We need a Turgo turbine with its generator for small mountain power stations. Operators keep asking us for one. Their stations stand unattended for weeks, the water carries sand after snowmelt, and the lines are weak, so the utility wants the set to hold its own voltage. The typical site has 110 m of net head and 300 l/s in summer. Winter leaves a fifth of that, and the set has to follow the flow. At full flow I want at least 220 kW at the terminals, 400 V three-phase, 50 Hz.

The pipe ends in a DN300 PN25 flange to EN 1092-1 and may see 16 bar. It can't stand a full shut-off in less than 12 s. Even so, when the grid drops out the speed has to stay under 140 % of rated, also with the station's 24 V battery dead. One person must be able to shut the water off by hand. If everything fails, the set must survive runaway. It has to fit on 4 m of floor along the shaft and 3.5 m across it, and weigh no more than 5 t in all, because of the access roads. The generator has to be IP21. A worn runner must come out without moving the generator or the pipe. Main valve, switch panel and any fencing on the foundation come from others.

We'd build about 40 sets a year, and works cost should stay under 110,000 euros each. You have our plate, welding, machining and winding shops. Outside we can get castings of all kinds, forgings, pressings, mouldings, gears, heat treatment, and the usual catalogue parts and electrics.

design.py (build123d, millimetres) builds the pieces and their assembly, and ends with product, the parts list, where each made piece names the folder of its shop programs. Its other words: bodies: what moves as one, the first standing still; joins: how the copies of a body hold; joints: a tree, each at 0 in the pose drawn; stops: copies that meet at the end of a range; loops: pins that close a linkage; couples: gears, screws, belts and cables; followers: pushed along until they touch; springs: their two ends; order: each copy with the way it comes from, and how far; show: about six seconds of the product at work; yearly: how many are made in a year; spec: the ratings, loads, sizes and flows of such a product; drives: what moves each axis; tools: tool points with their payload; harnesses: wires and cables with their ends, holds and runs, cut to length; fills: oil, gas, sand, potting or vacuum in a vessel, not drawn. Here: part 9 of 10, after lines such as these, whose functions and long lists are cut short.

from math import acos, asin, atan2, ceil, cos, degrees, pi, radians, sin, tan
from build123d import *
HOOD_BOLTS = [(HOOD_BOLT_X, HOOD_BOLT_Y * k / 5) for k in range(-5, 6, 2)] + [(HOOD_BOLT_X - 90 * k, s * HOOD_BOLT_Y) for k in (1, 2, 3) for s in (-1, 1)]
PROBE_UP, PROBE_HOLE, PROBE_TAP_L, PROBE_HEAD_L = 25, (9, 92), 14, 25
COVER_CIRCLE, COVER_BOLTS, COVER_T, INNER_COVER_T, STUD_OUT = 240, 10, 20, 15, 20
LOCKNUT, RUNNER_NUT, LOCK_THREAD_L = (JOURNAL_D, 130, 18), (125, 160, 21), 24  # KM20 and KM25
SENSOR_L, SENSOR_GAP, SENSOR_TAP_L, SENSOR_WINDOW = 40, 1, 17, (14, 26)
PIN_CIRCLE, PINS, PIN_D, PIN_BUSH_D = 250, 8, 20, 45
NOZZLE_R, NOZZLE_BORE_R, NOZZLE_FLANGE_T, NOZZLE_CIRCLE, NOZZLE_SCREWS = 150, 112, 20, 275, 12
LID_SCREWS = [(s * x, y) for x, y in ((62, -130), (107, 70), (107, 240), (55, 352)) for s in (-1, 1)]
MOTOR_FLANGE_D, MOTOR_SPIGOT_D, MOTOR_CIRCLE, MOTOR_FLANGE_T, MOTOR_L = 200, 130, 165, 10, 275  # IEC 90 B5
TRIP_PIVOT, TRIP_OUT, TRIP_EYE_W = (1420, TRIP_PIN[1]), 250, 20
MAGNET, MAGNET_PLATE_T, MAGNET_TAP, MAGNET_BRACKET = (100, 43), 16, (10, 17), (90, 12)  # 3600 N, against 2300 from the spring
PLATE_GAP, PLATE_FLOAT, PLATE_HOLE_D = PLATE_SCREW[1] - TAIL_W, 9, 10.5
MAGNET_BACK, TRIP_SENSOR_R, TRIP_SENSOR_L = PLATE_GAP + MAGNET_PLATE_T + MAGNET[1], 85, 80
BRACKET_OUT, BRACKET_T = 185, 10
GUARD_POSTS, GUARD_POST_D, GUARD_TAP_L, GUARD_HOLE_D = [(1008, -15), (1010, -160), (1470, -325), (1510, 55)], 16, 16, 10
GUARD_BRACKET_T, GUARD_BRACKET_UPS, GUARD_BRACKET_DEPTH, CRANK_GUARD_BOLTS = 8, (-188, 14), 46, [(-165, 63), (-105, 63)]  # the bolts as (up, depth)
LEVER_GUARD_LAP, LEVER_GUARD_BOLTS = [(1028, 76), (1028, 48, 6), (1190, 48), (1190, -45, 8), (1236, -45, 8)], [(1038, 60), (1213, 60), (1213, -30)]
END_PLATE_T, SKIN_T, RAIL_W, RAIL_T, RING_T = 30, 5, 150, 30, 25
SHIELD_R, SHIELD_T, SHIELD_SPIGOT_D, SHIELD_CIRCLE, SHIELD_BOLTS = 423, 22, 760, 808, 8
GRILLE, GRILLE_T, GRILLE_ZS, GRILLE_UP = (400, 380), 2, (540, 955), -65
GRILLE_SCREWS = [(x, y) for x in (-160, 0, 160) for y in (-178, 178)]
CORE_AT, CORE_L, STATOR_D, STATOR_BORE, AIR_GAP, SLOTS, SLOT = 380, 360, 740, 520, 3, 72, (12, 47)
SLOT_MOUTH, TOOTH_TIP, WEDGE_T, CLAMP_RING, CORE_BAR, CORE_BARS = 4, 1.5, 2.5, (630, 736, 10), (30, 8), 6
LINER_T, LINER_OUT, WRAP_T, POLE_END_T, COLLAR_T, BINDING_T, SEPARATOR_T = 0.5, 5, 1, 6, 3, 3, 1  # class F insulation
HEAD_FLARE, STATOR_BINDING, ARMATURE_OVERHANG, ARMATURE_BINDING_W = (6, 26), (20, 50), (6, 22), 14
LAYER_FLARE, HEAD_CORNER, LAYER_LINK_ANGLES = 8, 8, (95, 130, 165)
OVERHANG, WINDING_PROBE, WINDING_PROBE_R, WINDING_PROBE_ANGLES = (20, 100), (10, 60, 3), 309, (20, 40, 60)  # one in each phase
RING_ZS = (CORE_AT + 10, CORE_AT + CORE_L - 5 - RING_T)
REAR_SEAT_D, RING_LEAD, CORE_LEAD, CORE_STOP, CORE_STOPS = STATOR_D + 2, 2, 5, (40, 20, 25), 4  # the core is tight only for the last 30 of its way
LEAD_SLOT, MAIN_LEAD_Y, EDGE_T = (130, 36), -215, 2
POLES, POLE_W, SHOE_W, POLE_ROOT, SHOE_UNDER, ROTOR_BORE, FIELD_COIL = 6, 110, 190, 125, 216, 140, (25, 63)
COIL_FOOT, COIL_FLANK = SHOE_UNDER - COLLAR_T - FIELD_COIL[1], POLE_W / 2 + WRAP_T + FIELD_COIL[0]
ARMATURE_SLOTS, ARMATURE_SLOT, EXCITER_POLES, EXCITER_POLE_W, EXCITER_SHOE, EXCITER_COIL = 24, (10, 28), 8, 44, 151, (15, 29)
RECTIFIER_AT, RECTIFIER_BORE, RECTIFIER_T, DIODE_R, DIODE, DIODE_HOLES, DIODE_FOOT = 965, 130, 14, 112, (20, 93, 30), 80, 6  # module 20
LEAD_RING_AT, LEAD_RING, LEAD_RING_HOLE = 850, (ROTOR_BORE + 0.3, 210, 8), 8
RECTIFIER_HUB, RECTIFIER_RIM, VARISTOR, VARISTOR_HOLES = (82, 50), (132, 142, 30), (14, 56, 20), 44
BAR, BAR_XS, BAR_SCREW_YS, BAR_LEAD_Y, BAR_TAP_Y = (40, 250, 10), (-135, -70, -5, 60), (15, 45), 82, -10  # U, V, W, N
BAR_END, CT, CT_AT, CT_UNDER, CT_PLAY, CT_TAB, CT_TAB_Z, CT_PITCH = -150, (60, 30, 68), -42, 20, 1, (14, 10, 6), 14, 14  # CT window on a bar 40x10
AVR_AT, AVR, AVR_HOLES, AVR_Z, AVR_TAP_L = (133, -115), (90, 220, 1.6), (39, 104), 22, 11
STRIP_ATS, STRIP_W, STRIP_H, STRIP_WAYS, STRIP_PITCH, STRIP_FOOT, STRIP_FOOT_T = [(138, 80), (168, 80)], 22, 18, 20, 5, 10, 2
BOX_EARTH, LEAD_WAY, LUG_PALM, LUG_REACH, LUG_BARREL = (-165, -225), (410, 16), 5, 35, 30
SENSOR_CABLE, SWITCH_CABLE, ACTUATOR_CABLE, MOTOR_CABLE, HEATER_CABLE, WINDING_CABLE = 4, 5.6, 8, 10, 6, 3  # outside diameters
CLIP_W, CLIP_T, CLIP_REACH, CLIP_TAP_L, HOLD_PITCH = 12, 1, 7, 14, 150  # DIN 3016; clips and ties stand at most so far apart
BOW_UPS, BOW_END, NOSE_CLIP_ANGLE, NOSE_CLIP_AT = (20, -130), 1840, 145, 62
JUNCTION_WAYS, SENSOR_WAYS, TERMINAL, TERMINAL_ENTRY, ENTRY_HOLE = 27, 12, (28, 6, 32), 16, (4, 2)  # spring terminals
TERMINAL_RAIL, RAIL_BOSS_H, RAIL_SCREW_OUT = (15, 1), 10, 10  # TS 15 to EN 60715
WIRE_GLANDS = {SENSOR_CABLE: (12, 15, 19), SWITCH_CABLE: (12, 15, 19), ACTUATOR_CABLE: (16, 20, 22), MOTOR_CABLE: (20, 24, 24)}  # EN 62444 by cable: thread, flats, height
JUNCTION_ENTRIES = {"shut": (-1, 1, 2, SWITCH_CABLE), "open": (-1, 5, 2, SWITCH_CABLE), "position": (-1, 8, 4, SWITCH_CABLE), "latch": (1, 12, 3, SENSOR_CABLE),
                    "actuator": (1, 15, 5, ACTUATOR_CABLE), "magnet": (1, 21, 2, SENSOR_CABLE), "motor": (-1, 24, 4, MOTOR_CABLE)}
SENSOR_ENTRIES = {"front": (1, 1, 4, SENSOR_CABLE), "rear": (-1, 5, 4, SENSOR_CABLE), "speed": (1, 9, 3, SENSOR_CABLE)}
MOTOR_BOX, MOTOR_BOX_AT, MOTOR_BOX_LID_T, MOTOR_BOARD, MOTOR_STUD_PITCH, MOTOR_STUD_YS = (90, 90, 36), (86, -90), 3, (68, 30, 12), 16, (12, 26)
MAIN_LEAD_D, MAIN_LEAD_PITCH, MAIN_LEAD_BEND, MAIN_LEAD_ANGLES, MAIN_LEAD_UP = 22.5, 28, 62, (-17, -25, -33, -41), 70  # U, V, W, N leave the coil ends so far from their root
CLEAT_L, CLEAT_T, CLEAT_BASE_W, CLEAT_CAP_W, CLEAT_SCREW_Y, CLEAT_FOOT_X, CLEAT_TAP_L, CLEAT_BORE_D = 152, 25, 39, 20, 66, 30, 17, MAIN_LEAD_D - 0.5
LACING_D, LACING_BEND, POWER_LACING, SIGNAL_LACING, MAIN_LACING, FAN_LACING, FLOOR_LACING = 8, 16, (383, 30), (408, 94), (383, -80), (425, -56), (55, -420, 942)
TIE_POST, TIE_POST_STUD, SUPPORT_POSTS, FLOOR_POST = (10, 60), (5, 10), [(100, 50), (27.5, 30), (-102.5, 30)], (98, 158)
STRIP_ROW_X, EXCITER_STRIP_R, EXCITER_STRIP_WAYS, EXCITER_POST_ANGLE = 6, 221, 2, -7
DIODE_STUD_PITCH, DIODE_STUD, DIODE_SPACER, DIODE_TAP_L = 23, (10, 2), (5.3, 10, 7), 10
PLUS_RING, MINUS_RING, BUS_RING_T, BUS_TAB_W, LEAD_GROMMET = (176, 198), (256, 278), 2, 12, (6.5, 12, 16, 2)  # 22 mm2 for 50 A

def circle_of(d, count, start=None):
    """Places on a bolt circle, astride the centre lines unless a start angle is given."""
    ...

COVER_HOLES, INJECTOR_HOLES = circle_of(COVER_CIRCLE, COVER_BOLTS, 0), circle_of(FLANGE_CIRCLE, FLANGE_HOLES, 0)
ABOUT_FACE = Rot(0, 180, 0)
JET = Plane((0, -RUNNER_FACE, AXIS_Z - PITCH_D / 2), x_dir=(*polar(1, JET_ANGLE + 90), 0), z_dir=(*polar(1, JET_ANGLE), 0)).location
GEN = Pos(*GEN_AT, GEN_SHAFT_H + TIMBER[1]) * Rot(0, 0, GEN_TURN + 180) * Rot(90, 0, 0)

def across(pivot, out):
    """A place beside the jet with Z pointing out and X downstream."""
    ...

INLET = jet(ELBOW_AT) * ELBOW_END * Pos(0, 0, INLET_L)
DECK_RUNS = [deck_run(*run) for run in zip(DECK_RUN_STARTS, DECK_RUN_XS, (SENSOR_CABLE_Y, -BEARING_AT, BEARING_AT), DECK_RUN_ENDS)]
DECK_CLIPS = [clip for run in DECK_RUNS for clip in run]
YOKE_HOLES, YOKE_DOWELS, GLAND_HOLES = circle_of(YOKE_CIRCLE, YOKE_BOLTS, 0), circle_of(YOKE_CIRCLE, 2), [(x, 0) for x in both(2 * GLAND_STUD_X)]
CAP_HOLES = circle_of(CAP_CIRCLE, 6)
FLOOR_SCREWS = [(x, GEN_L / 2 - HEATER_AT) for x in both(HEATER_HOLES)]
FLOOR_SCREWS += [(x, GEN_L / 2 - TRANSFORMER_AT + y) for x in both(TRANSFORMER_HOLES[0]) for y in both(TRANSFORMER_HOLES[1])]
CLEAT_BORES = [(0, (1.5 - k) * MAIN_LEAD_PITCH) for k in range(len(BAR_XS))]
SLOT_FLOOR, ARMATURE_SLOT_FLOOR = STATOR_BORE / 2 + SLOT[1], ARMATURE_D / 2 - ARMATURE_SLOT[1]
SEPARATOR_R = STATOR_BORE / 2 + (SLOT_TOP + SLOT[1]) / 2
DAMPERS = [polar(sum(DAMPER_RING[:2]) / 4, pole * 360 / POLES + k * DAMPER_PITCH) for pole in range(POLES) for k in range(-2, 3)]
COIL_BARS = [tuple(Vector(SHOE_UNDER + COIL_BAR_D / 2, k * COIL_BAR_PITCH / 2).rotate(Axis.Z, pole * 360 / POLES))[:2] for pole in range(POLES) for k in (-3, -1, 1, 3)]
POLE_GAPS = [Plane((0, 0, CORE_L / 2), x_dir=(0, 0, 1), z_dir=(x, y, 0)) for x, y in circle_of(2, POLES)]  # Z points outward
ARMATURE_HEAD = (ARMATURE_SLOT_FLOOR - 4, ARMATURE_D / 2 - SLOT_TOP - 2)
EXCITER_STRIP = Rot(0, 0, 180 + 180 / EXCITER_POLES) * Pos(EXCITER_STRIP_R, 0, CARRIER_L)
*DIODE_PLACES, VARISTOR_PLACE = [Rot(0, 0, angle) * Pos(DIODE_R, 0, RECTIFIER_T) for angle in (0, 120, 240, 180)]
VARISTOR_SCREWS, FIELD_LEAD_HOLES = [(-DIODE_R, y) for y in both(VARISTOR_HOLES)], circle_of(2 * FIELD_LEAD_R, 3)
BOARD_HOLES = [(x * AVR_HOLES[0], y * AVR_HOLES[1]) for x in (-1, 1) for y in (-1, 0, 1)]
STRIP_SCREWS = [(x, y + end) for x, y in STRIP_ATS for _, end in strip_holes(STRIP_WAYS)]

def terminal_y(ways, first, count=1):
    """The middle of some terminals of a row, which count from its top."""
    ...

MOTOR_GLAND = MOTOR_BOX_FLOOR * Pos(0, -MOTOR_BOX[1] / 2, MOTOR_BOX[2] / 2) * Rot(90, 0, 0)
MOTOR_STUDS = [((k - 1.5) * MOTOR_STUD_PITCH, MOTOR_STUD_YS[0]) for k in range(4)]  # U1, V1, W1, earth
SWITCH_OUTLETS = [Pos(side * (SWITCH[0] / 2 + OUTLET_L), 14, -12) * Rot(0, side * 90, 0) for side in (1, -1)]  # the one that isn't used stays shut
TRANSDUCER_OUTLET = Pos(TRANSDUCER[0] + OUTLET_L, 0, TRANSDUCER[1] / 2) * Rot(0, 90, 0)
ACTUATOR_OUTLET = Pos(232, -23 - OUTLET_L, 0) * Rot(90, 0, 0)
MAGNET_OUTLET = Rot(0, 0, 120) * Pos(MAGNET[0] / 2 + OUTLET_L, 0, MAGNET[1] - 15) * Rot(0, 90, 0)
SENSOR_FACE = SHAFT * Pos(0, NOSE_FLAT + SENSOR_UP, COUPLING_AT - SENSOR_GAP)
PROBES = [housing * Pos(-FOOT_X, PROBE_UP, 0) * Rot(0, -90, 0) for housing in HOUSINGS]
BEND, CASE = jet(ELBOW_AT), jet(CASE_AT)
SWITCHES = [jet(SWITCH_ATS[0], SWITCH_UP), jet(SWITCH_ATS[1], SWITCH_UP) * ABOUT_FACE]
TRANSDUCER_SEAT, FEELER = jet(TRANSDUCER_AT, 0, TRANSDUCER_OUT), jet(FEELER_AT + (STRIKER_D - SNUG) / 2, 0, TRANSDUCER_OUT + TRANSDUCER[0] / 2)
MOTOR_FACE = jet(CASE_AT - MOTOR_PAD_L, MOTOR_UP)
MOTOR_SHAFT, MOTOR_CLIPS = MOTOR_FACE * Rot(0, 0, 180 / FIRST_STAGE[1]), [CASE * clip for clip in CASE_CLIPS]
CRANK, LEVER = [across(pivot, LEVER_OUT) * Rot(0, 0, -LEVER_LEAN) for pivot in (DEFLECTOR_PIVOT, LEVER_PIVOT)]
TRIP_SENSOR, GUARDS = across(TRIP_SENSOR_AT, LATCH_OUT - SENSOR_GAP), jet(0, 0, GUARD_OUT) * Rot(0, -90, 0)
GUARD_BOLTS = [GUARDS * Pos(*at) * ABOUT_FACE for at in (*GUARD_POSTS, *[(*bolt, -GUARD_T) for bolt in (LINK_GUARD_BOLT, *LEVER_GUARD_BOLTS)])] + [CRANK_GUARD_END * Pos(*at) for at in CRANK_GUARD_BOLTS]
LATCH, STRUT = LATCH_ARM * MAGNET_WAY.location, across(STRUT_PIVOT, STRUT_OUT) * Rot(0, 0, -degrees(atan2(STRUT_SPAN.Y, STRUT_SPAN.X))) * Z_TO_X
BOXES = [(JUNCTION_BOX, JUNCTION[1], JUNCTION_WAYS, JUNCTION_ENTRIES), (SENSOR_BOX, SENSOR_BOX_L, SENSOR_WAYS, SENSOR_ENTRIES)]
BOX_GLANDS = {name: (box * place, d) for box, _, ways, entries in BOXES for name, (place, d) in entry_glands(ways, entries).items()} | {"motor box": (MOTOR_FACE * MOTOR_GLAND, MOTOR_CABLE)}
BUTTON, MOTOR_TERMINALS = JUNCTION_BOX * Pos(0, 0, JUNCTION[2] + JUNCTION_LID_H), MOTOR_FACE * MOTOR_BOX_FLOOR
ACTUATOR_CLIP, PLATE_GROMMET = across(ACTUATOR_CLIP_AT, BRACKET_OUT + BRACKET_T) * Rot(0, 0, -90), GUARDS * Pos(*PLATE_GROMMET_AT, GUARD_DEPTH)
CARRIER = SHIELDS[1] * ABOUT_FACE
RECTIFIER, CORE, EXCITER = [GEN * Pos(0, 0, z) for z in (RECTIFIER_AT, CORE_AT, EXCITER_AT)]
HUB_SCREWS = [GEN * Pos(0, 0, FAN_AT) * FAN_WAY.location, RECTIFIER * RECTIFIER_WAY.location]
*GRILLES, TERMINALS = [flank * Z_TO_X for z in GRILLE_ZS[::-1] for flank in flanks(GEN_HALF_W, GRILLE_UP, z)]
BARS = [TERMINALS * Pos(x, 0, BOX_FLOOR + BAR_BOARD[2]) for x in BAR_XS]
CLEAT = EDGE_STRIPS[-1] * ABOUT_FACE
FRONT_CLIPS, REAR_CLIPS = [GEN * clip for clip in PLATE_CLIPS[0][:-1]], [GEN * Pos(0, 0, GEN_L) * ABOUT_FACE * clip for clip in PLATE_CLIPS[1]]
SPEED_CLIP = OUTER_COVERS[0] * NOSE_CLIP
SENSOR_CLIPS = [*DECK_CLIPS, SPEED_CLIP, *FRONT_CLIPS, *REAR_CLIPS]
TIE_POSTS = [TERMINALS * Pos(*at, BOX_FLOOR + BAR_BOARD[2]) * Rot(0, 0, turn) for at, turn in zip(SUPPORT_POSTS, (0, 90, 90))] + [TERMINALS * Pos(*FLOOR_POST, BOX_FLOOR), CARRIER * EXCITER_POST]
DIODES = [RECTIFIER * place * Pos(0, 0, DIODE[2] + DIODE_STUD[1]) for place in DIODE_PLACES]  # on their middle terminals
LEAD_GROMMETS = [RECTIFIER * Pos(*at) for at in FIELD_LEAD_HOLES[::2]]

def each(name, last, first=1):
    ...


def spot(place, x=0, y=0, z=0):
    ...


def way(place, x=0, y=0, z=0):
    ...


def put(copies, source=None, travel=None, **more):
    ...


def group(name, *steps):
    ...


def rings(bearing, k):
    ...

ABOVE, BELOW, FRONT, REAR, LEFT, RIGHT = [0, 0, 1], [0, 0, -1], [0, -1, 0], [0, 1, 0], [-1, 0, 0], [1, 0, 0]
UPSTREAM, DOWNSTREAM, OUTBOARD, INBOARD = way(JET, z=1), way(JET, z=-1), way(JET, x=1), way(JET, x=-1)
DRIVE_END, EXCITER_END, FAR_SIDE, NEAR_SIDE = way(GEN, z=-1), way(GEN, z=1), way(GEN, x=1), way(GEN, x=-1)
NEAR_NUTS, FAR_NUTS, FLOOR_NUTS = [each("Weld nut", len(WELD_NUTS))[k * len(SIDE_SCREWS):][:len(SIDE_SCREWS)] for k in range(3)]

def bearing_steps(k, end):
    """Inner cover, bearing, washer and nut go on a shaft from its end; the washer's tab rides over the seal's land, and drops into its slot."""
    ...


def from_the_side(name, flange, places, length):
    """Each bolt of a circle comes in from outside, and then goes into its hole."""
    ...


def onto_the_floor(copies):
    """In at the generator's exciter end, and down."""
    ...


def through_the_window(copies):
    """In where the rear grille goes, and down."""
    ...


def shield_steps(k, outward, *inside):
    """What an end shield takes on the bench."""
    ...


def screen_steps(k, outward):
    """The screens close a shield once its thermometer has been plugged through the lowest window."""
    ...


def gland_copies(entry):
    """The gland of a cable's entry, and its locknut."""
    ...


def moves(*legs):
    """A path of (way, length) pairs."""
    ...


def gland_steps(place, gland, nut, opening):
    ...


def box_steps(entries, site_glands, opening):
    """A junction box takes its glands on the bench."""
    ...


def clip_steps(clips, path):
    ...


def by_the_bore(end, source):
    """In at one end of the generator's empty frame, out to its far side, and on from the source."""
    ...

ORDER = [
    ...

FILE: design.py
    put("@casing", ABOVE, 100), put(each("Stand bolt", 4), ABOVE, 100), put(each("Stand nut", 4), BELOW, 50),
    put("Deflector-1", path=[[200 * v for v in DOWNSTREAM], [0, -70, 0], [0, 0, 600]]), put("Deflector shaft-1", OUTBOARD, 520), put("Cross pin-1", BELOW, 80),
    put("Deflector crank-1", OUTBOARD, 50), put("Cross pin-2", way(CRANK, x=-1), 80),
    group("turbine rotor", put("Turbine shaft-1"), put("Runner key-1", RIGHT, 40), put("Runner-1", REAR, 550),
          put("Runner washer-1", path=[[0, LOCK_THREAD_L + 1, 0], [1.5, 0, 0], [0, 380, 0]]), put("Runner nut-1", REAR, 400),
          put("Flinger-1", FRONT, 500), put("Flinger-2", REAR, 250), put("Flinger screw-1", RIGHT, 20), put("Flinger screw-2", LEFT, 20),
          *bearing_steps(1, FRONT), *bearing_steps(2, REAR),
          put("Bearing housing-1", FRONT, 400), put("Bearing housing-2", REAR, 150),
          put(each("Cover stud", COVER_BOLTS), FRONT, 200), put(each("Cover stud", 2 * COVER_BOLTS, COVER_BOLTS + 1), REAR, 200),
          put("Nose cover-1", FRONT, 320), put("Blind cover-1", REAR, 100), put("Outer seal-1", FRONT, 200), put("Drain plug-1", BELOW, 30), put("Drain plug-2", REAR, 30),
          put(each("Cover nut", COVER_BOLTS), FRONT, 40), put(each("Cover nut", 2 * COVER_BOLTS, COVER_BOLTS + 1), REAR, 40),
          put(["Sensor block-1", *each("Grease nipple", 2)], ABOVE, 60), put(each("Sensor screw", 2), ABOVE, 60), put("Speed sensor-1", FRONT, 60), put("Sensor nut-1", FRONT, 30),
          put("Coupling key-1", RIGHT, 40), group("turbine coupling", put("Turbine coupling-1"), put("Pulse ring-1", REAR, 30)), put("@turbine coupling", FRONT, 160)),
    put("@turbine rotor", ABOVE, 400), put(each("Housing screw", 8), ABOVE, 80), put(each("Bearing probe", 2), LEFT, 110),
    group("nozzle", put("Nozzle body-1"), put("Rod bush-1", DOWNSTREAM, 220), put("Guide ring-1", DOWNSTREAM, 170),
          group("spear", put("Spear rod-1"), put("Spear tip-1", DOWNSTREAM, 60), put("Rod screw-1", ABOVE, 30)), put("@spear", DOWNSTREAM, 1450),
          group("mouthpiece", put("Nozzle-1"), put("Nozzle O-ring-1", UPSTREAM, 20)), put("@mouthpiece", DOWNSTREAM, 220),
          put(each("Nozzle screw", NOZZLE_SCREWS), DOWNSTREAM, 60), put("Bend O-ring-1", UPSTREAM, 1200)),
    put("@nozzle", UPSTREAM, 500),
    group("bend", put("Elbow-1"), put("Stub pipe-1", DOWNSTREAM, 50), put("Inlet pipe-1", way(INLET, z=1), 50), put("Bend flange-1", DOWNSTREAM, 60), put("Inlet flange-1", way(INLET, z=1), 60),
          put("Gauge boss-1", ABOVE, 60), put("Rod tube-1", UPSTREAM, 200), put("Top rib-1", ABOVE, 120), put("Bottom rib-1", UPSTREAM, 200), put("Stuffing box-1", UPSTREAM, 100),
          put("Lever post-1, Latch post-1, Strut post-1", OUTBOARD, 50), put("Tie plate-1", OUTBOARD, 200), put(["Magnet bracket-1", "Guard shelf-1", *each("Guard post", len(GUARD_POSTS))], OUTBOARD, 30),
          put("Cable bow-1", UPSTREAM, 30), put("Rod bush-2", UPSTREAM, 120), put("Gauge plug-1", ABOVE, 30)),
    put("@bend", UPSTREAM, 1200), *from_the_side("Injector bolt", JET, INJECTOR_HOLES, 95), put("Chock-1", OUTBOARD, 400),
    put(each("Gland stud", 2) + each("Yoke dowel", 2), UPSTREAM, 60),
    put("Rod packing-1", UPSTREAM, 280), put("Packing gland-1", UPSTREAM, 250), put("Rod wiper-1", UPSTREAM, 200), put(each("Gland nut", 2), UPSTREAM, 30),
    put("Lead screw-1", UPSTREAM, 60), put("Rod screw-2", ABOVE, 30), put("Grease nipple-5", UPSTREAM, 30),
    group("spear gear", put("Yoke-1"), put("Yoke drain screw-1", BELOW, 30), put(["Nut seal-1", *each("Neck dowel", 2)], UPSTREAM, 30), put("Gear case-1", UPSTREAM, 50),
          put(each("Neck screw", 6), UPSTREAM, 150),
          group("gears",
                group("lay shaft", put("Lay shaft-1"), put("Small key-1", ABOVE, 30), put("First wheel-1", DOWNSTREAM, 60),
                      put(rings("Lay bearing", 1), DOWNSTREAM, 30), put(rings("Lay bearing", 2), UPSTREAM, 150)),
                put("@lay shaft"),
                group("drive nut", put("Drive nut-1"), put("Clutch plate-1", UPSTREAM, 90), put("Clutch lining-1", UPSTREAM, 90), put("Second wheel-1", UPSTREAM, 90),
                      group("pressure plate", put("Clutch plate-2"), put("Clutch lining-2", DOWNSTREAM, 10)), put("@pressure plate", UPSTREAM, 70),
                      *[put(f"Clutch {piece}-1", UPSTREAM, 70) for piece in ("spring", "washer", "nut")],
                      put(rings("Thrust bearing", 1), DOWNSTREAM, 50), put(rings("Thrust bearing", 2), UPSTREAM, 50)),
                put("@drive nut", BELOW, 100)),
          put("@gears", UPSTREAM, 150), put(each("Lid dowel", 2), UPSTREAM, 30), put("Gear lid-1", UPSTREAM, 160), put([*each("Lid screw", len(LID_SCREWS)), "Cap shim-1", "Lay seal-1"], UPSTREAM, 130),
          group("screw cap", put("Screw cap-1"), put("Nut seal-2", DOWNSTREAM, 30), put("Cap plug-1", UPSTREAM, 30)), put("@screw cap", UPSTREAM, 30),
          put(each("Screw cap bolt", len(CAP_HOLES)), UPSTREAM, 40), put("Drain plug-5", BELOW, 30), put("Drain plug-6", OUTBOARD, 30), put("Handwheel key-1, Plug-1", ABOVE, 30),
          put("Handwheel-1", UPSTREAM, 120), put("Handwheel washer-1", UPSTREAM, 40), put("Handwheel nut-1", UPSTREAM, 40)),
    put("@spear gear", UPSTREAM, 450),  # the handwheel winds it onto the lead screw
    *[put(f"Yoke bolt-{k}", path=moves((UPSTREAM, 95), (way(JET, *Vector(at).normalized()), 250))) for k, at in enumerate(YOKE_HOLES, 1)],
    put("Striker-1", ABOVE, 130), put("Striker-2", OUTBOARD, 130), put("Position transducer-1, Transducer feeler-1", path=moves((OUTBOARD, 50), (ABOVE, 450))), put(each("Transducer screw", 4), OUTBOARD, 40),
    put("Scale plate-1", ABOVE, 80), put("Limit switch-1, Switch plunger-1", ABOVE, 80), put("Limit switch-2, Switch plunger-2", ABOVE, 80), put(each("Switch screw", 4), ABOVE, 80),
    group("motor", put("Motor case-1, Motor shaft-1"), put("Small key-2", way(MOTOR_SHAFT, x=1), 30), put("Motor pinion-1", UPSTREAM, 60),
          put("Pinion washer-1", UPSTREAM, 20), put("Pinion screw-1", UPSTREAM, 70), *gland_steps(MOTOR_FACE * MOTOR_GLAND, *gland_copies("motor box"), OUTBOARD)),
    put("@motor", DOWNSTREAM, 100), *from_the_side("Motor bolt", MOTOR_FACE * ABOUT_FACE, circle_of(MOTOR_CIRCLE, 4), 30),
    group("junction box", put("Junction box-1"), put("Junction terminals-1", OUTBOARD, 60), put(each("Terminal row screw", 2), OUTBOARD, 60), *box_steps(JUNCTION_ENTRIES, (3, 4, 5), OUTBOARD)),
    put("@junction box", OUTBOARD, 80), put([*each("Junction bolt", 4), "Plate grommet-1"], OUTBOARD, 80),
    group("sensor box", put("Sensor box-1"), put("Sensor terminals-1", LEFT, 60), put(each("Terminal row screw", 4, 3), LEFT, 60), *box_steps(SENSOR_ENTRIES, (6,), LEFT)),
    put("@sensor box", LEFT, 80), put(each("Junction bolt", 8, 5), LEFT, 80), *clip_steps([SPEED_CLIP], moves((way(SPEED_CLIP, z=1), 100))), *clip_steps(DECK_CLIPS, moves((ABOVE, 20))),
    put("Sensor box lid-1", LEFT, 40), put(each("Junction lid screw", 8, 5), LEFT, 40),
    put([*each("Motor cable clip", len(MOTOR_CLIPS)), "Actuator cable clip-1"], OUTBOARD, 20), put(each("Clip screw", len(SENSOR_CLIPS + MOTOR_CLIPS) + 1, len(SENSOR_CLIPS) + 1), OUTBOARD, 20),
    put("Motor box lid-1", OUTBOARD, 20), put(each("Motor box screw", 4), OUTBOARD, 20),
    group("trip", put("Lever hub-1"), put("Trip arm-1", INBOARD, 40), put("Hand lever-1", OUTBOARD, 30), put("Lever bush-1", OUTBOARD, 30), put("Lever bush-2", INBOARD, 30),
          group("latch", put("Latch hub-1"), put("Latch arm-1", OUTBOARD, 30), put("Lever bush-3", OUTBOARD, 30), put("Lever bush-4", INBOARD, 30),
                put("Plate screw-1", way(LATCH, z=-1), 80), put("Plate spring-1", way(LATCH, z=1), 45), put("Magnet plate-1", way(LATCH, z=1), 30),
                put("Trip actuator-1, Trip rod-1", ABOVE, 80), put("Actuator pin-1", INBOARD, 50)),
          put("@latch", UPSTREAM, 130),
          group("strut", put("Strut body-1, Strut rod-1"), put("Trip spring-1", way(STRUT, z=-1), 400), put("Strut collar-1", way(STRUT, z=-1), 170)),  # the collar winds the spring up
          put("@strut", way(STRUT, z=-1), 60), put(each("Trip pin", 2), OUTBOARD, 130)),
    put("Trip magnet-1", OUTBOARD, 150), put("Magnet screw-1", way(LATCH, z=1), 80), put("Trip sensor-1", OUTBOARD, 80), put("Sensor nut-2", OUTBOARD, 80), put("@trip", OUTBOARD, 170),
    put(each("Washer", 3), OUTBOARD, 30), put(each("Post bolt", 3), OUTBOARD, 40), put("Link-1", OUTBOARD, 40), put(each("Link pin", 2), OUTBOARD, 50),
    group("junction lid", put("Junction lid-1"), put("Trip button-1", OUTBOARD, 30), put("Button contact-1", INBOARD, 40)),
    put("@junction lid", OUTBOARD, 60), put(each("Junction lid screw", 4), OUTBOARD, 40),
    group("trip guard", put("Trip guard-1"), put(["Guard skirt-1", *each("Guard nut", len(LEVER_GUARD_BOLTS) + 1)], INBOARD, 170)), put("@trip guard", OUTBOARD, 170),
    group("crank guard", put("Crank guard-1"), put("Link guard-1", OUTBOARD, 70)), put("@crank guard", OUTBOARD, 130),
    put(each("Guard bolt", len(GUARD_POSTS) + 1), OUTBOARD, 30), put(each("Guard bolt", len(GUARD_BOLTS))[-len(CRANK_GUARD_BOLTS):], UPSTREAM, 30),
    group("lever guard", put("Lever guard-1"), put("Lever guard band-1", INBOARD, 70), put("Lever guard back-1", INBOARD, 70)),
    put("@lever guard", path=moves((OUTBOARD, 5), (way(LEVER, y=1), 450))),  # slides down along the cocked lever
    put(each("Guard bolt", len(GUARD_BOLTS) - len(CRANK_GUARD_BOLTS), len(GUARD_POSTS) + 2), OUTBOARD, 30),
    group("hood", put(each("Hood flange", 2)), put(each("Upper seal ring", 2), ABOVE, 50), put(each("Hood side", 2), ABOVE, 200),
          put("Hood band-1", ABOVE, 500), put(each("Hood lug", 2), ABOVE, 150)),
    put(each("Hood gasket", 2), ABOVE, 350), put("@hood", ABOVE, 400), put(each("Hood bolt", 2 * len(HOOD_BOLTS)), ABOVE, 50),

    put(each("Timber", 2), ABOVE, 100),
    group("generator", put(each("Foot rail", 2)), group("floor", put("Frame floor-1"), put(FLOOR_NUTS, BELOW, 20)), put("@floor", ABOVE, 50),
          put([*each("End plate", 2), "Frame ring-1", "Rear ring-1", "Air guide-1"], ABOVE, 50), put(each("Core stop", CORE_STOPS), DRIVE_END, 30),
          put(["Fan lacing bar-1", "Front lacing bar-1", *each("Middle lacing bar", 3), *each("Rear lacing bar", 2)], FAR_SIDE, 100), put("Floor lacing bar-1", EXCITER_END, 50),
          group("near side", put("Frame side-1"), put(NEAR_NUTS, FAR_SIDE, 20)), put("@near side", NEAR_SIDE, 100),
          group("far side", put("Frame side-2"), put(FAR_NUTS, NEAR_SIDE, 20)), put("@far side", FAR_SIDE, 100), put("Frame roof-1", ABOVE, 350),
          group("near cowl", put("Cowl-1"), put(each("Cowl cheek", 2), FAR_SIDE, 120)), put("@near cowl", NEAR_SIDE, 50),
          group("far cowl", put("Cowl-2"), put(each("Cowl cheek", 4, 3), NEAR_SIDE, 120)), put("@far cowl", FAR_SIDE, 50),
          put("Grommet-1, Edge strip-3", DRIVE_END, 40), *[put(copies, path=by_the_bore(EXCITER_END, EXCITER_END)) for copies in ([*each("Edge strip", 2), "Lead cleat-1"], each("Cleat screw", 2))],

          *clip_steps(FRONT_CLIPS, by_the_bore(DRIVE_END, EXCITER_END)), *clip_steps(REAR_CLIPS, by_the_bore(EXCITER_END, DRIVE_END)),
          group("stator", put("Stator core-1"), put("Clamp ring-1", DRIVE_END, 30), put("Clamp ring-2", EXCITER_END, 30), put(each("Core bar", CORE_BARS), DRIVE_END, 400),
                put(each("Stator liner", SLOTS), DRIVE_END, 400), put("Stator winding-1", in_place="wound"),
                put(each("Layer separator", SLOTS), DRIVE_END, 500), put("Upper winding-1", in_place="wound"),
                put(each("Stator wedge", SLOTS), DRIVE_END, 500), put(each("Stator binding", 2), in_place="wound"), put(each("Winding probe", 3), EXCITER_END, 20)),
          put("@stator", EXCITER_END, 1050), onto_the_floor("Excitation transformer-1"), onto_the_floor(each("Floor bolt", len(FLOOR_SCREWS), 3)),
          through_the_window("Space heater-1"), through_the_window(each("Floor bolt", 2)),
          put("Terminal box-1", FAR_SIDE, 50), put(each("Box screw", len(GRILLE_SCREWS)), FAR_SIDE, 200),
          put(each("Power gland", 4) + each("Control gland", 2), BELOW, 30), put(each("Power gland nut", 4) + each("Control gland nut", 2), ABOVE, 20),
          put(["Bar support-1", "Regulator board-1", "Box partition-1", *each("Terminal strip", 2), "Earth bolt-3", "Lid earth bolt-2"], FAR_SIDE, 200), put(each("Support washer", 2) + each("Partition screw", 2), FAR_SIDE, 200),
          put(each("Support screw", 2) + each("Board screw", len(BOARD_HOLES)) + each("Strip screw", len(STRIP_SCREWS)), FAR_SIDE, 200), put(each("Tie post", 4), FAR_SIDE, 200),
          put(each("Terminal bar", 4), FAR_SIDE, 200), put(each("Bar screw", 8), FAR_SIDE, 200),
          put(each("Cable lug", 4), FAR_SIDE, 200), put(each("Lug bolt", 4), FAR_SIDE, 200),
          *[put(each(name, 4), path=moves((NEAR_SIDE, 25), (DRIVE_END, 32), (ABOVE, 52), (FAR_SIDE, 200))) for name in ("Lug washer", "Lug nut")],
          put("Cleat cap-1", path=moves((NEAR_SIDE, 12), (ABOVE, 160), (EXCITER_END, 150), (FAR_SIDE, 300))),  # by the rear window, and round the leads
          put(each("Cleat screw", 4, 3), path=moves((NEAR_SIDE, 36), (BELOW, 160), (EXCITER_END, 150), (ABOVE, 260), (FAR_SIDE, 300))),
          put(each("Voltage fuse", 2), FAR_SIDE, 200), put(each("Voltage screw", 4), FAR_SIDE, 200),
          put("Droop transformer-1", path=[[0, 0, BAR_END - CT_AT - CT[1]], [200 * v for v in FAR_SIDE]]), put(each("Droop screw", 2), FAR_SIDE, 200),
          group("generator rotor", put("Generator shaft-1"), put("Pole key-1", FAR_SIDE, 40),
                group("poles", put("Pole core-1"),
                      put(each("Coil bar", len(COIL_BARS)), DRIVE_END, 430), put(each("Pole end", POLES), DRIVE_END, 50), put(each("Pole end", 2 * POLES, POLES + 1), EXCITER_END, 50),
                      put(each("Pole wrap", POLES), in_place="wound"), put(each("Pole collar", POLES), DRIVE_END, 220), put(each("Pole collar", 2 * POLES, POLES + 1), EXCITER_END, 220),
                      put(each("Field coil", POLES), in_place="wound"), put(each("Coil wedge", POLES), DRIVE_END, 300), put(each("Screw sleeve", POLES), DRIVE_END, 300),
                      put(each("Damper bar", len(DAMPERS)), DRIVE_END, 400), put("Damper ring-1", DRIVE_END, 50), put("Damper ring-2", EXCITER_END, 50),  # closed over the wound coils, before they are varnished
                      *[put(f"Wedge screw-{k}", way(CORE * gap.location, z=1), 150) for k, gap in enumerate(POLE_GAPS, 1)]),
                put("@poles", DRIVE_END, 1050),
                put("Hub key-1", FAR_SIDE, 40), put("Fan-1", DRIVE_END, 500), put("Lead ring-1", EXCITER_END, 500),
                group("rectifier", put("Rectifier disc-1"), put([*each("Diode module", 3), "Varistor-1"], EXCITER_END, 60), put(each("Diode screw", 8), EXCITER_END, 60),
                      put(each("Lead grommet", 2), DRIVE_END, 20), put(["Plus ring-1", "Minus ring-1", *each("Phase spacer", 3)], EXCITER_END, 20), put(each("Bus screw", 6) + each("Phase screw", 3), EXCITER_END, 20)),
                put("@rectifier", EXCITER_END, 400), *[put(f"Hub screw-{k}", way(screw, z=1), 30) for k, screw in enumerate(HUB_SCREWS, 1)],
                put("Hub key-2", FAR_SIDE, 40),
                group("armature", put("Armature core-1"), put(each("Armature liner", ARMATURE_SLOTS), EXCITER_END, 100), put("Armature winding-1", in_place="wound"),
                      put(each("Armature wedge", ARMATURE_SLOTS), EXCITER_END, 120), put(each("Armature binding", 2), in_place="wound")),
                put("@armature", EXCITER_END, 320), *bearing_steps(3, DRIVE_END), *bearing_steps(4, EXCITER_END)),
          put("@generator rotor", DRIVE_END, 1400),
          group("front shield", *shield_steps(1, DRIVE_END)), put("@front shield", DRIVE_END, 350), put(each("Shield bolt", SHIELD_BOLTS), DRIVE_END, 60),
          group("rear shield", *shield_steps(2, EXCITER_END, put("Exciter carrier-1", DRIVE_END, 100), put(each("Carrier screw", EXCITER_POLES), DRIVE_END, 250)),
                group("exciter field", put("Exciter core-1"), put(each("Exciter pole end", EXCITER_POLES), DRIVE_END, 20), put(each("Exciter pole end", 2 * EXCITER_POLES, EXCITER_POLES + 1), EXCITER_END, 20),
                      put(each("Exciter wrap", EXCITER_POLES), in_place="wound"), put(each("Exciter coil", EXCITER_POLES), in_place="wound")),
                put("@exciter field", DRIVE_END, 120), put("Exciter terminals-1, Tie post-5", DRIVE_END, 30), put(each("Strip screw", 6, 5), DRIVE_END, 30)),
          put("@rear shield", EXCITER_END, 320), put(each("Shield bolt", 2 * SHIELD_BOLTS, SHIELD_BOLTS + 1), EXCITER_END, 60), *screen_steps(1, DRIVE_END), *screen_steps(2, EXCITER_END),
          put("Drive end cap-1", DRIVE_END, 250), put("Outer seal-2", DRIVE_END, 200), put(each("Cap bolt", COVER_BOLTS), DRIVE_END, 170),
          put("Blind cover-2", EXCITER_END, 60), put(each("Cap bolt", 2 * COVER_BOLTS, COVER_BOLTS + 1), EXCITER_END, 170), put("Coupling key-2", FAR_SIDE, 40),
          group("coupling", put("Generator coupling-1"), put(each("Coupling bush", PINS), DRIVE_END, 100), put(each("Coupling pin", PINS), DRIVE_END, 60),
                put(each("Buffer washer", PINS), EXCITER_END, 20), put(each("Buffer circlip", PINS), EXCITER_END, 20), put(each("Coupling nut", PINS), DRIVE_END, 40)),
          put("@coupling", DRIVE_END, 160),
          put("Grille-1, Stator grille-1", NEAR_SIDE, 30), put("Grille-2", path=moves((FAR_SIDE, 8), (EXCITER_END, 40), (FAR_SIDE, 200))),
          put(each("Grille bolt", 6) + each("Grille bolt", 18, 13), NEAR_SIDE, 30), put(each("Grille bolt", 12, 7), FAR_SIDE, 30),
          put("Drain plug-3", BELOW, 30), put("Drain plug-4, Strap lug-1", EXCITER_END, 30), put("Strap lug-2", ABOVE, 30), put("Earth bolt-4", EXCITER_END, 40), put("Earth bolt-2, Earth bolt-5", ABOVE, 40),
          group("lid", put("Terminal lid-1"), put("Lid earth bolt-1", FAR_SIDE, 20), put("Lid earth nut-1", NEAR_SIDE, 20),
                put(each("Guide nut", 3), NEAR_SIDE, 20), put(each("Trimmer guide", 3), NEAR_SIDE, 30), put(each("Guide nut", 6, 4), FAR_SIDE, 20)),
          put("Lid gasket-1", FAR_SIDE, 30), put("@lid", FAR_SIDE, 140), put(each("Box lid bolt", 6) + each("Trimmer plug", 3), FAR_SIDE, 30)),
    put("@generator", ABOVE, 1500),
]

# ---------------------------------------------------------------- Harnesses

# Supplies and what they reach
#   400 V 451 A from the stator: four silicone leads of 240 mm2 (U, V, W, N) to the terminal bars, whence the panel's breaker takes it; a link in each phase joins its two layers.
#   400 V 1.2 A from the 2 A fuses on bars V and W to the transformer; its 65 V, 6.5 A feed the regulator (J1), which gives 4.8 A (J2) to the exciter's eight coils in series:
#     53 V when they are hot, and up to 75 V for forcing. 24 V from the same transformer (J4) and 1 A from the droop transformer on bar U (J5) are its sensing inputs.
#   67 V 41 A from the exciter's armature: three leads to the diode modules, whose two bus rings give 50 A to the six field coils in series, 90 V when they are hot; a varistor lies across them.
#   Field and exciter coils are linked finish to finish and start to start, so that the poles are north and south in turn; the current enters the first coil's start
#     and leaves by the last coil's start.
#   First terminal strip: 24 V 1 A from the panel's battery to flash the field (1, 2; J6), the panel's voltage trimmer (3, 4; J3), and 230 V 1 A with earth for the heater (18 to 20; fused 6 A).
#   Second terminal strip: the generator's two bearing and three winding thermometers, each on three wires and a screen.
#   Junction box, 24 V from the panel's battery: limit switches (1, 2 and 5, 6), position transducer (8 to 11), trip sensor (12 to 14) and the actuator's end switches (17 to 19), fused 2 A;
#     the actuator's motor (15, 16), 9 A for 9 s, fused 10 A; the trip chain (breaker, overspeed, thermometers, stop button), 0.9 A, fused 2 A, comes to 20, passes the
#     button in the lid to 21 and the magnet to 22, so that a broken wire or a lost supply trips the deflector. Latch shut and rod out mean cocked.
#   Junction box, behind the partition (23): 400 V 2.3 A with earth from the panel's motor breaker and reversing contactor to the spear motor (24 to 27).
#   Sensor box, 24 V from the panel's governor: the turbine's two bearing thermometers (1 to 4 and 5 to 8) and the speed sensor (9 to 11).
#   Earth: bolts on the base flange, the generator's foot and in the terminal box, each on a bare seat; a lead to the box's lid from a bolt of its own, and a strap of 120 mm2 from the box to the foot.
#   The stop button, the screens' earth, and a fuse or breaker for each supply are in the panel, which stands apart; its cables come in on site by the plugged glands.
X, Y, Z = Vector(1, 0, 0), Vector(0, 1, 0), Vector(0, 0, 1)
ORIGIN = (0, 0, 0)
POLE_ENDS = [CORE * Rot(0, 0, k * 360 / POLES) * Pos(COIL_FOOT + 18, 0, CORE_L + POLE_END_T + WRAP_T + FIELD_COIL[0]) for k in range(POLES)]
EXCITER_ENDS = [EXCITER * Rot(0, 0, k * 360 / EXCITER_POLES) * Pos(EXCITER_SHOE + 22, 0, -POLE_END_T - WRAP_T - EXCITER_COIL[0]) * ABOUT_FACE for k in range(EXCITER_POLES)]
FIELD_TAP, EXCITER_TAP, FIELD_LEAD_D, SMALL_LEAD_D = 30, 14, 6.5, 3
MAIN_WIRE, FIELD_WIRE, SMALL_WIRE, FINE_WIRE, THERMOMETER_CABLE = "240 mm2 silicone 600 V", "10 mm2 silicone", "1.5 mm2 silicone 600 V", "1 mm2 silicone 600 V", "3x0.14 screened PTFE cable"
STATOR_AMPS, FIELD_AMPS, ARMATURE_AMPS, EXCITER_AMPS = 451, 50, 41, 4.8
PHASES = [("U", "brown"), ("V", "black"), ("W", "grey"), ("N", "blue")]
GLAND_TAILS = {SENSOR_CABLE: 57, SWITCH_CABLE: 57, ACTUATOR_CABLE: 59, MOTOR_CABLE: 61}  # from a gland's seal to the ferrules
STRIPS = [TERMINALS * Pos(*at, AVR_Z + STRIP_H) for at in STRIP_ATS]
COIL_ENDS = CORE * Pos(0, 0, CORE_L + sum(OVERHANG))


def harness(name, after, ends, holds, runs, **conductors):
    return {"name": name, "after": after, "ends": ends, "holds": holds, "runs": runs, **conductors}


def wire_end(copy, by, place, at=ORIGIN, out=Z, row=None, **more):
    return {"on": copy, "by": by, "at": spot(place, *at), "out": way(place, *out), **({"row": way(place, *row)} if row else {}), **more}


def held(place, at, along, **by):
    return {**by, "at": spot(place, *at), "along": way(place, *along)}


def in_clip(copy, place, d):
    return held(place, (0, 0, d / 2 + CLIP_T), Y, by=copy)


def sensor_clips(name, clips):
    return {f"{name} {k}": in_clip(f"Sensor cable clip-{SENSOR_CLIPS.index(clip) + 1}", clip, SENSOR_CABLE) for k, clip in enumerate(clips, 1)}


def in_gland(entry):
    place, d = BOX_GLANDS[entry]
    return held(place, (0, 0, 0.75 * WIRE_GLANDS[d][2]), -Z, by=gland_copies(entry)[0])


def laced(bar, at, side, loom_d, along=Z):
    """A loom tied on one side of a lacing bar."""
    return held(GEN, Vector(at) + side * (LACING_D + loom_d) / 2, along, tie=bar)


def on_post(k, loom_d):
    return held(TIE_POSTS[k - 1], (0, 0, TIE_POST[1] + loom_d / 2), Y, tie=f"Tie post-{k}")


def beside_post(k, side, loom_d, lean=0, **more):
    """A loom that runs up a post; it may lean off at the foot, to keep clear of an edge there."""
    return held(TIE_POSTS[k - 1], side * (TIE_POST[0] + loom_d) / 2 + Z * (TIE_POST[1] - 4), Z.rotate(Axis.X, -lean), tie=f"Tie post-{k}", **more)


def on_bow(leg, station, side, d, along=-Z):
    return held(JET, Vector(BRACKET_OUT + BRACKET_T / 2, BOW_UPS[leg], station) + side * (LACING_D + d) / 2, along, tie="Cable bow-1")


def taut(holds, name, first=1, last=None):
    """A run over numbered holds, each span as long as the straight or the arc between them."""
    names = [key for key in holds if key.rpartition(" ")[0] == name][first - 1:last]
    via = names[:1]
    for start, end in zip(names, names[1:]):
        chord = Vector(holds[end]["at"]) - Vector(holds[start]["at"])
        lean = chord.normalized().cross(Vector(holds[start]["along"])).length
        via += [ceil(chord.length * (asin(lean) / lean if lean else 1) - 0.05), end]
    return via


def on_terminals(copy, box, ways, side, first, count):
    return wire_end(copy, "ferrule", box, (side * TERMINAL[0] / 2, terminal_y(ways, first, count), RAIL_BOSS_H + TERMINAL_ENTRY), side * X, -Y, pitch=TERMINAL[1])


def on_strip(k, first, count, **more):
    """Its ways count from the bottom; the other row is the panel's."""
    return wire_end(f"Terminal strip-{k}", "ferrule", STRIPS[k - 1], (-STRIP_ROW_X, (first - 1 + (count - STRIP_WAYS) / 2) * STRIP_PITCH, 0), Z, Y, pitch=STRIP_PITCH, **more)


def cable(kind, d, cores, start="unit", end="terminals"):
    """Cores are (net, pin at the unit, colour, amps), in the order of their terminals."""
    return {"kind": kind, "d": d, "from": start, "to": end, "cores": [[net, str(pin), str(k), colour, amps] for k, (net, pin, colour, amps) in enumerate(cores, 1)]}


def thermometer_cores(name, pins=(1, 3, 4), colours=("brown", "blue", "black")):
    """A Pt100 on three wires; the screen ends on the next terminal."""
    return [(f"{name}_{leg}", pin, colour, 0.001) for leg, pin, colour in zip("ABC", pins, colours)]


def proximity_cores(signal):
    return [("+24V", 1, "brown", 0.1), ("0V", 2, "blue", 0.1), (signal, 3, "black", 0.1)]


def probe_plug(copy, place, **more):
    return wire_end(copy, "M8 4", place, (0, 0, PROBE_HEAD_L), Z, X, **more)


def to_box(name, after, entry, unit, holds, via, kind, cores):
    """A cable from its unit through its gland to its terminals in one of the junction boxes."""
    copy, (box, _, ways, entries) = ("Junction terminals-1", BOXES[0]) if entry in JUNCTION_ENTRIES else ("Sensor terminals-1", BOXES[1])
    side, first, _, d = entries[entry]
    return harness(name, after, {"unit": unit, "terminals": on_terminals(copy, box, ways, side, first, len(cores))}, {**holds, "gland": in_gland(entry)},
                   [["unit", *via, "gland", GLAND_TAILS[d], "terminals"]], cables=[cable(kind, d, cores)])


def main_lead(k, to_cleat, to_lacing, to_lug):
    """Comes with the stator; it is led through the rear ring, laced crosswise to a bar, and gets its lug crimped on in the frame's window."""
    (phase, colour), (root, tip), rises_at = PHASES[k], HEAD_FLARE, min(GRILLE_ZS[0] - BAR_XS[k], RING_ZS[1] - MAIN_LEAD_BEND)
    outlet = (SLOT_FLOOR + root + (tip - root) * MAIN_LEAD_UP / OVERHANG[1], 0, MAIN_LEAD_UP - OVERHANG[1])
    ends = {"winding": wire_end("Stator winding-1", "lead", COIL_ENDS * Rot(0, 0, MAIN_LEAD_ANGLES[k]), outlet, X),
            "bar": wire_end(f"Terminal bar-{k + 1}", "ring M12", BARS[k], (0, BAR_LEAD_Y + LUG_REACH, BAR[2] - LUG_BARREL), -Z, drawn=f"Cable lug-{k + 1}", mm2=240)}
    holds = {"cleat": held(CLEAT, (*CLEAT_BORES[k], CLEAT_T / 2), -Z, by="Lead cleat-1"),
             "lacing": held(GEN, (MAIN_LACING[0] + (LACING_D + MAIN_LEAD_D) / 2, MAIN_LACING[1], rises_at), Y, by="tape", on="Middle lacing bar-3")}
    return harness(f"Main lead {phase}", "Cleat cap-1", ends, holds,
                   [["winding", to_cleat, "cleat", to_lacing, spot(CLEAT, *CLEAT_BORES[k], -RING_T - EDGE_T), "lacing", to_lug, "bar"]],
                   wires=[[f"GEN_{phase}", "winding.1", "bar.1", f"{MAIN_WIRE} {colour}", STATOR_AMPS]])


def layer_link(k):
    """Rises from one layer's coil ends at a flat angle, lies laced along them, and sinks into the other's."""
    (phase, colour), (first, middle, last) = PHASES[k], [COIL_ENDS * Rot(0, 0, LAYER_LINK_ANGLES[k] + turn) for turn in (-15, 2, 15)]
    ends = {"upper": wire_end("Upper winding-1", "weld", first * Pos(SEPARATOR_R - 4, 0, 3) * Rot(25, 0, 0), out=Y),
            "lower": wire_end("Stator winding-1", "weld", last * Pos(WINDING_PROBE_R, 0, 3) * Rot(-25, 0, 0), out=-Y)}
    lacing = held(middle * Pos(WINDING_PROBE_R - 4, 0, MAIN_LEAD_D / 2) * Rot(0, 0, -12), ORIGIN, Y, by="tape", on="Stator winding-1")
    return harness(f"Layer link {phase}", "Stator binding-1", ends, {"lacing": lacing}, [["upper", 91, "lacing", 71, "lower"]],
                   wires=[[f"LAYER_{phase}", "upper.1", "lower.1", f"{MAIN_WIRE} {colour}", STATOR_AMPS]])


def coil_links(name, coil, order, faces, tap, d, wire, amps, lengths):
    """Each coil starts at y = -tap and finishes at y = tap; its link lies on the coils' ends, where it is taped down and varnished in."""
    links = []
    for k, pair in enumerate(zip(order, order[1:]), 1):
        side = 1 if k % 2 else -1
        a, b = pair[::side]
        ends = {"a": wire_end(f"{coil}-{a}", "weld", faces[a - 1], (0, side * tap, d / 2), side * Y), "b": wire_end(f"{coil}-{b}", "weld", faces[b - 1], (0, side * tap, d / 2), -side * Y)}
        tape = held(faces[b - 1], (0, -side * tap, d / 2), side * Y, by="tape", on=f"{coil}-{b}")
        links.append(harness(f"{name} link {k}", f"{coil}-1", ends, {"tape": tape}, [["a", lengths[0], "tape", lengths[1], "b"]], wires=[[f"{name.upper()}_{k}", "a.1", "b.1", f"{wire} white", amps]]))
    return links


def diode_ring(k, side):
    """On a module's plus or minus terminal, over the bus ring."""
    return wire_end(f"Bus screw-{2 * k - (side < 0)}", "ring M5", DIODES[k - 1], (0, side * DIODE_STUD_PITCH, BUS_RING_T), side * Y, Z)


def field_lead(name, net, k, side, coil, colour, to_tape, to_coil):
    """Lands on the coil in line with its hole, is taped down there, and goes on to the start of its own coil."""
    nearest = side % POLES
    ends = {"diodes": diode_ring(1, side), "coil": wire_end(f"Field coil-{coil}", "weld", POLE_ENDS[coil - 1], (0, -FIELD_TAP, FIELD_LEAD_D / 2), side * Y)}
    holds = {"grommet": held(LEAD_GROMMETS[k], (0, 0, RECTIFIER_T / 2), -Z, by=f"Lead grommet-{k + 1}"),
             "ring": held(GEN, (*FIELD_LEAD_HOLES[2 * k], LEAD_RING_AT + LEAD_RING[2] / 2), -Z, by="glue", on="Lead ring-1"),
             "tape": held(POLE_ENDS[nearest], (-10, k * FIELD_TAP, FIELD_LEAD_D / 2), (X - side * Y).normalized(), by="tape", on=f"Field coil-{nearest + 1}")}
    return harness(name, "@rectifier", ends, holds, [["diodes", 108, "grommet", 118, "ring", to_tape, "tape", to_coil, "coil"]], wires=[[net, "diodes.1", "coil.1", f"{FIELD_WIRE} {colour}", FIELD_AMPS]])


def varistor_lead(name, net, k, side, colour):
    ends = {"diodes": diode_ring(k, side), "varistor": wire_end("Varistor-1", "lead", RECTIFIER * VARISTOR_PLACE, (0, -side * 16, VARISTOR[2] - 3), -side * Y)}
    return harness(name, "Bus screw-1", ends, {}, [["varistor", 78, "diodes"]], wires=[[net, "varistor.1", "diodes.1", f"{SMALL_WIRE} {colour}", 0.01]])


def armature_lead(k):
    """Screwed to its diodes first, it is brazed to the winding before the armature is pushed home; the ring of coil ends takes its centrifugal pull."""
    (phase, colour), (straight, head) = PHASES[k], ARMATURE_OVERHANG
    ends = {"winding": wire_end("Armature winding-1", "weld", EXCITER * Rot(0, 0, k * 120 + 35), (ARMATURE_HEAD[0], 0, -straight - head / 2), -X),
            "diodes": wire_end(f"Phase screw-{k + 1}", "ring M5", DIODES[k], (0, 0, DIODE_SPACER[2]), -X, Z)}
    return harness(f"Armature lead {phase}", "@rectifier", ends, {}, [["winding", 98, "diodes"]], wires=[[f"EXC_{phase}", "winding.1", "diodes.1", f"{FIELD_WIRE} {colour}", ARMATURE_AMPS]])


def exciter_tail(name, net, coil, side, colour, long):
    ends = {"coil": wire_end(f"Exciter coil-{coil}", "weld", EXCITER_ENDS[coil - 1], (-6, -EXCITER_TAP, 0)),
            "terminal": wire_end("Exciter terminals-1", "ferrule", CARRIER * EXCITER_STRIP, (-STRIP_ROW_X, side * STRIP_PITCH / 2, STRIP_H))}
    return harness(name, "Exciter terminals-1", ends, {}, [["coil", long, "terminal"]], wires=[[net, "coil.1", "terminal.1", f"{SMALL_WIRE} {colour}", EXCITER_AMPS]])


SPEED_HOLDS, FRONT_HOLDS, REAR_HOLDS = [sensor_clips("clip", run) for run in DECK_RUNS]
MOTOR_HOLDS = {"motor gland": in_gland("motor box"), **{f"clip {k}": in_clip(f"Motor cable clip-{k}", clip, MOTOR_CABLE) for k, clip in enumerate(MOTOR_CLIPS, 1)},
               **{f"tie {k}": on_bow(1, station, X, MOTOR_CABLE) for k, station in enumerate((1815, 1755), 1)}}

TURBINE_HARNESSES = [
    to_box("Speed sensor", "Clip screw-1", "speed", wire_end("Speed sensor-1", "lead", SENSOR_FACE, (0, 0, -SENSOR_L), -Z), {**sensor_clips("nose", [SPEED_CLIP]), **SPEED_HOLDS},
           [119, spot(SENSOR_FACE, -25, -2, -SENSOR_L - 15), "nose 1", 191, *taut(SPEED_HOLDS, "clip"), 168], "3x0.25 PUR cable", proximity_cores("SPEED")),
    *[to_box(f"Turbine {entry} thermometer", "Clip screw-1", entry, probe_plug(f"Bearing probe-{k}", PROBES[k - 1]), holds, [112, *taut(holds, "clip"), rise],
             THERMOMETER_CABLE, thermometer_cores(f"TURBINE_{entry.upper()}")) for k, entry, holds, rise in ((1, "front", FRONT_HOLDS, 162), (2, "rear", REAR_HOLDS, 165))],
    to_box("Spear motor", "Motor cable clip-1", "motor",
           wire_end("Motor case-1", "ring M4", MOTOR_TERMINALS, (0, MOTOR_STUD_YS[0], MOTOR_BOARD[2]), -Y, Z, pins={str(k): spot(MOTOR_TERMINALS, *at, MOTOR_BOARD[2]) for k, at in enumerate(MOTOR_STUDS, 1)}),
           MOTOR_HOLDS, [65, "motor gland", 248, spot(CASE, 120, 172, -60), *taut(MOTOR_HOLDS, "clip"), 230, *taut(MOTOR_HOLDS, "tie"), 91], "4x1.5 rubber cable",
           [("MOTOR_U", 1, "brown", 2.3), ("MOTOR_V", 2, "black", 2.3), ("MOTOR_W", 3, "grey", 2.3), ("PE", 4, "green-yellow", 0)]),
    *[to_box(f"Spear {entry} switch", "Junction bolt-1", entry, wire_end(f"Limit switch-{k + 1}", "lead", SWITCHES[k] * SWITCH_OUTLETS[k]), {"tie": tie}, via, "2x0.75 PUR cable",
             [(f"{entry.upper()}_11", 1, "brown", 0.3), (f"{entry.upper()}_12", 2, "blue", 0.3)])
      for k, entry, tie, via in ((0, "shut", on_bow(0, 1718, Y, SWITCH_CABLE, (X - 1.5 * Z).normalized()), [226, spot(JET, 112, 58, 1684), "tie", 69]), (1, "open", on_bow(0, 1765, X, SWITCH_CABLE), [238, spot(JET, 130, 50, 1815), "tie", 114]))],
    to_box("Spear position", "Junction bolt-1", "position", wire_end("Position transducer-1", "lead", TRANSDUCER_SEAT * TRANSDUCER_OUTLET), {"tie": on_bow(0, 1785, -Y, SWITCH_CABLE)},
           [110, "tie", 145], "3x0.5 screened PUR cable", proximity_cores("POSITION")),
    to_box("Trip sensor", "Sensor nut-2", "latch", wire_end("Trip sensor-1", "lead", TRIP_SENSOR, (0, 0, -TRIP_SENSOR_L), -Z),
           {"grommet": held(PLATE_GROMMET, (0, 0, BRACKET_T / 2), -Z, by="Plate grommet-1")}, [135, "grommet", 48], "3x0.25 PUR cable", proximity_cores("LATCH_SHUT")),

    to_box("Trip magnet", "Sensor nut-2", "magnet", wire_end("Trip magnet-1", "lead", LATCH * Pos(0, 0, PLATE_GAP + MAGNET_PLATE_T) * MAGNET_OUTLET), {}, [95], "2x0.34 PUR cable",
           [("MAGNET", 1, "brown", 0.9), ("0V", 2, "blue", 0.9)]),
    to_box("Trip actuator", "Post bolt-1", "actuator", wire_end("Trip actuator-1", "lead", across(TRIP_PIVOT, TRIP_OUT) * ACTUATOR_OUTLET),  # its loop takes the actuator's swing
           {"clip": in_clip("Actuator cable clip-1", ACTUATOR_CLIP, ACTUATOR_CABLE)}, [300, "clip", 150], "5x0.5 robot cable",
           [("ROD_A", 1, "red 1.5 mm2", 9), ("ROD_B", 2, "black 1.5 mm2", 9), ("+24V", 3, "brown", 0.1), ("ROD_IN", 4, "white", 0.1), ("ROD_OUT", 5, "grey", 0.1)]),
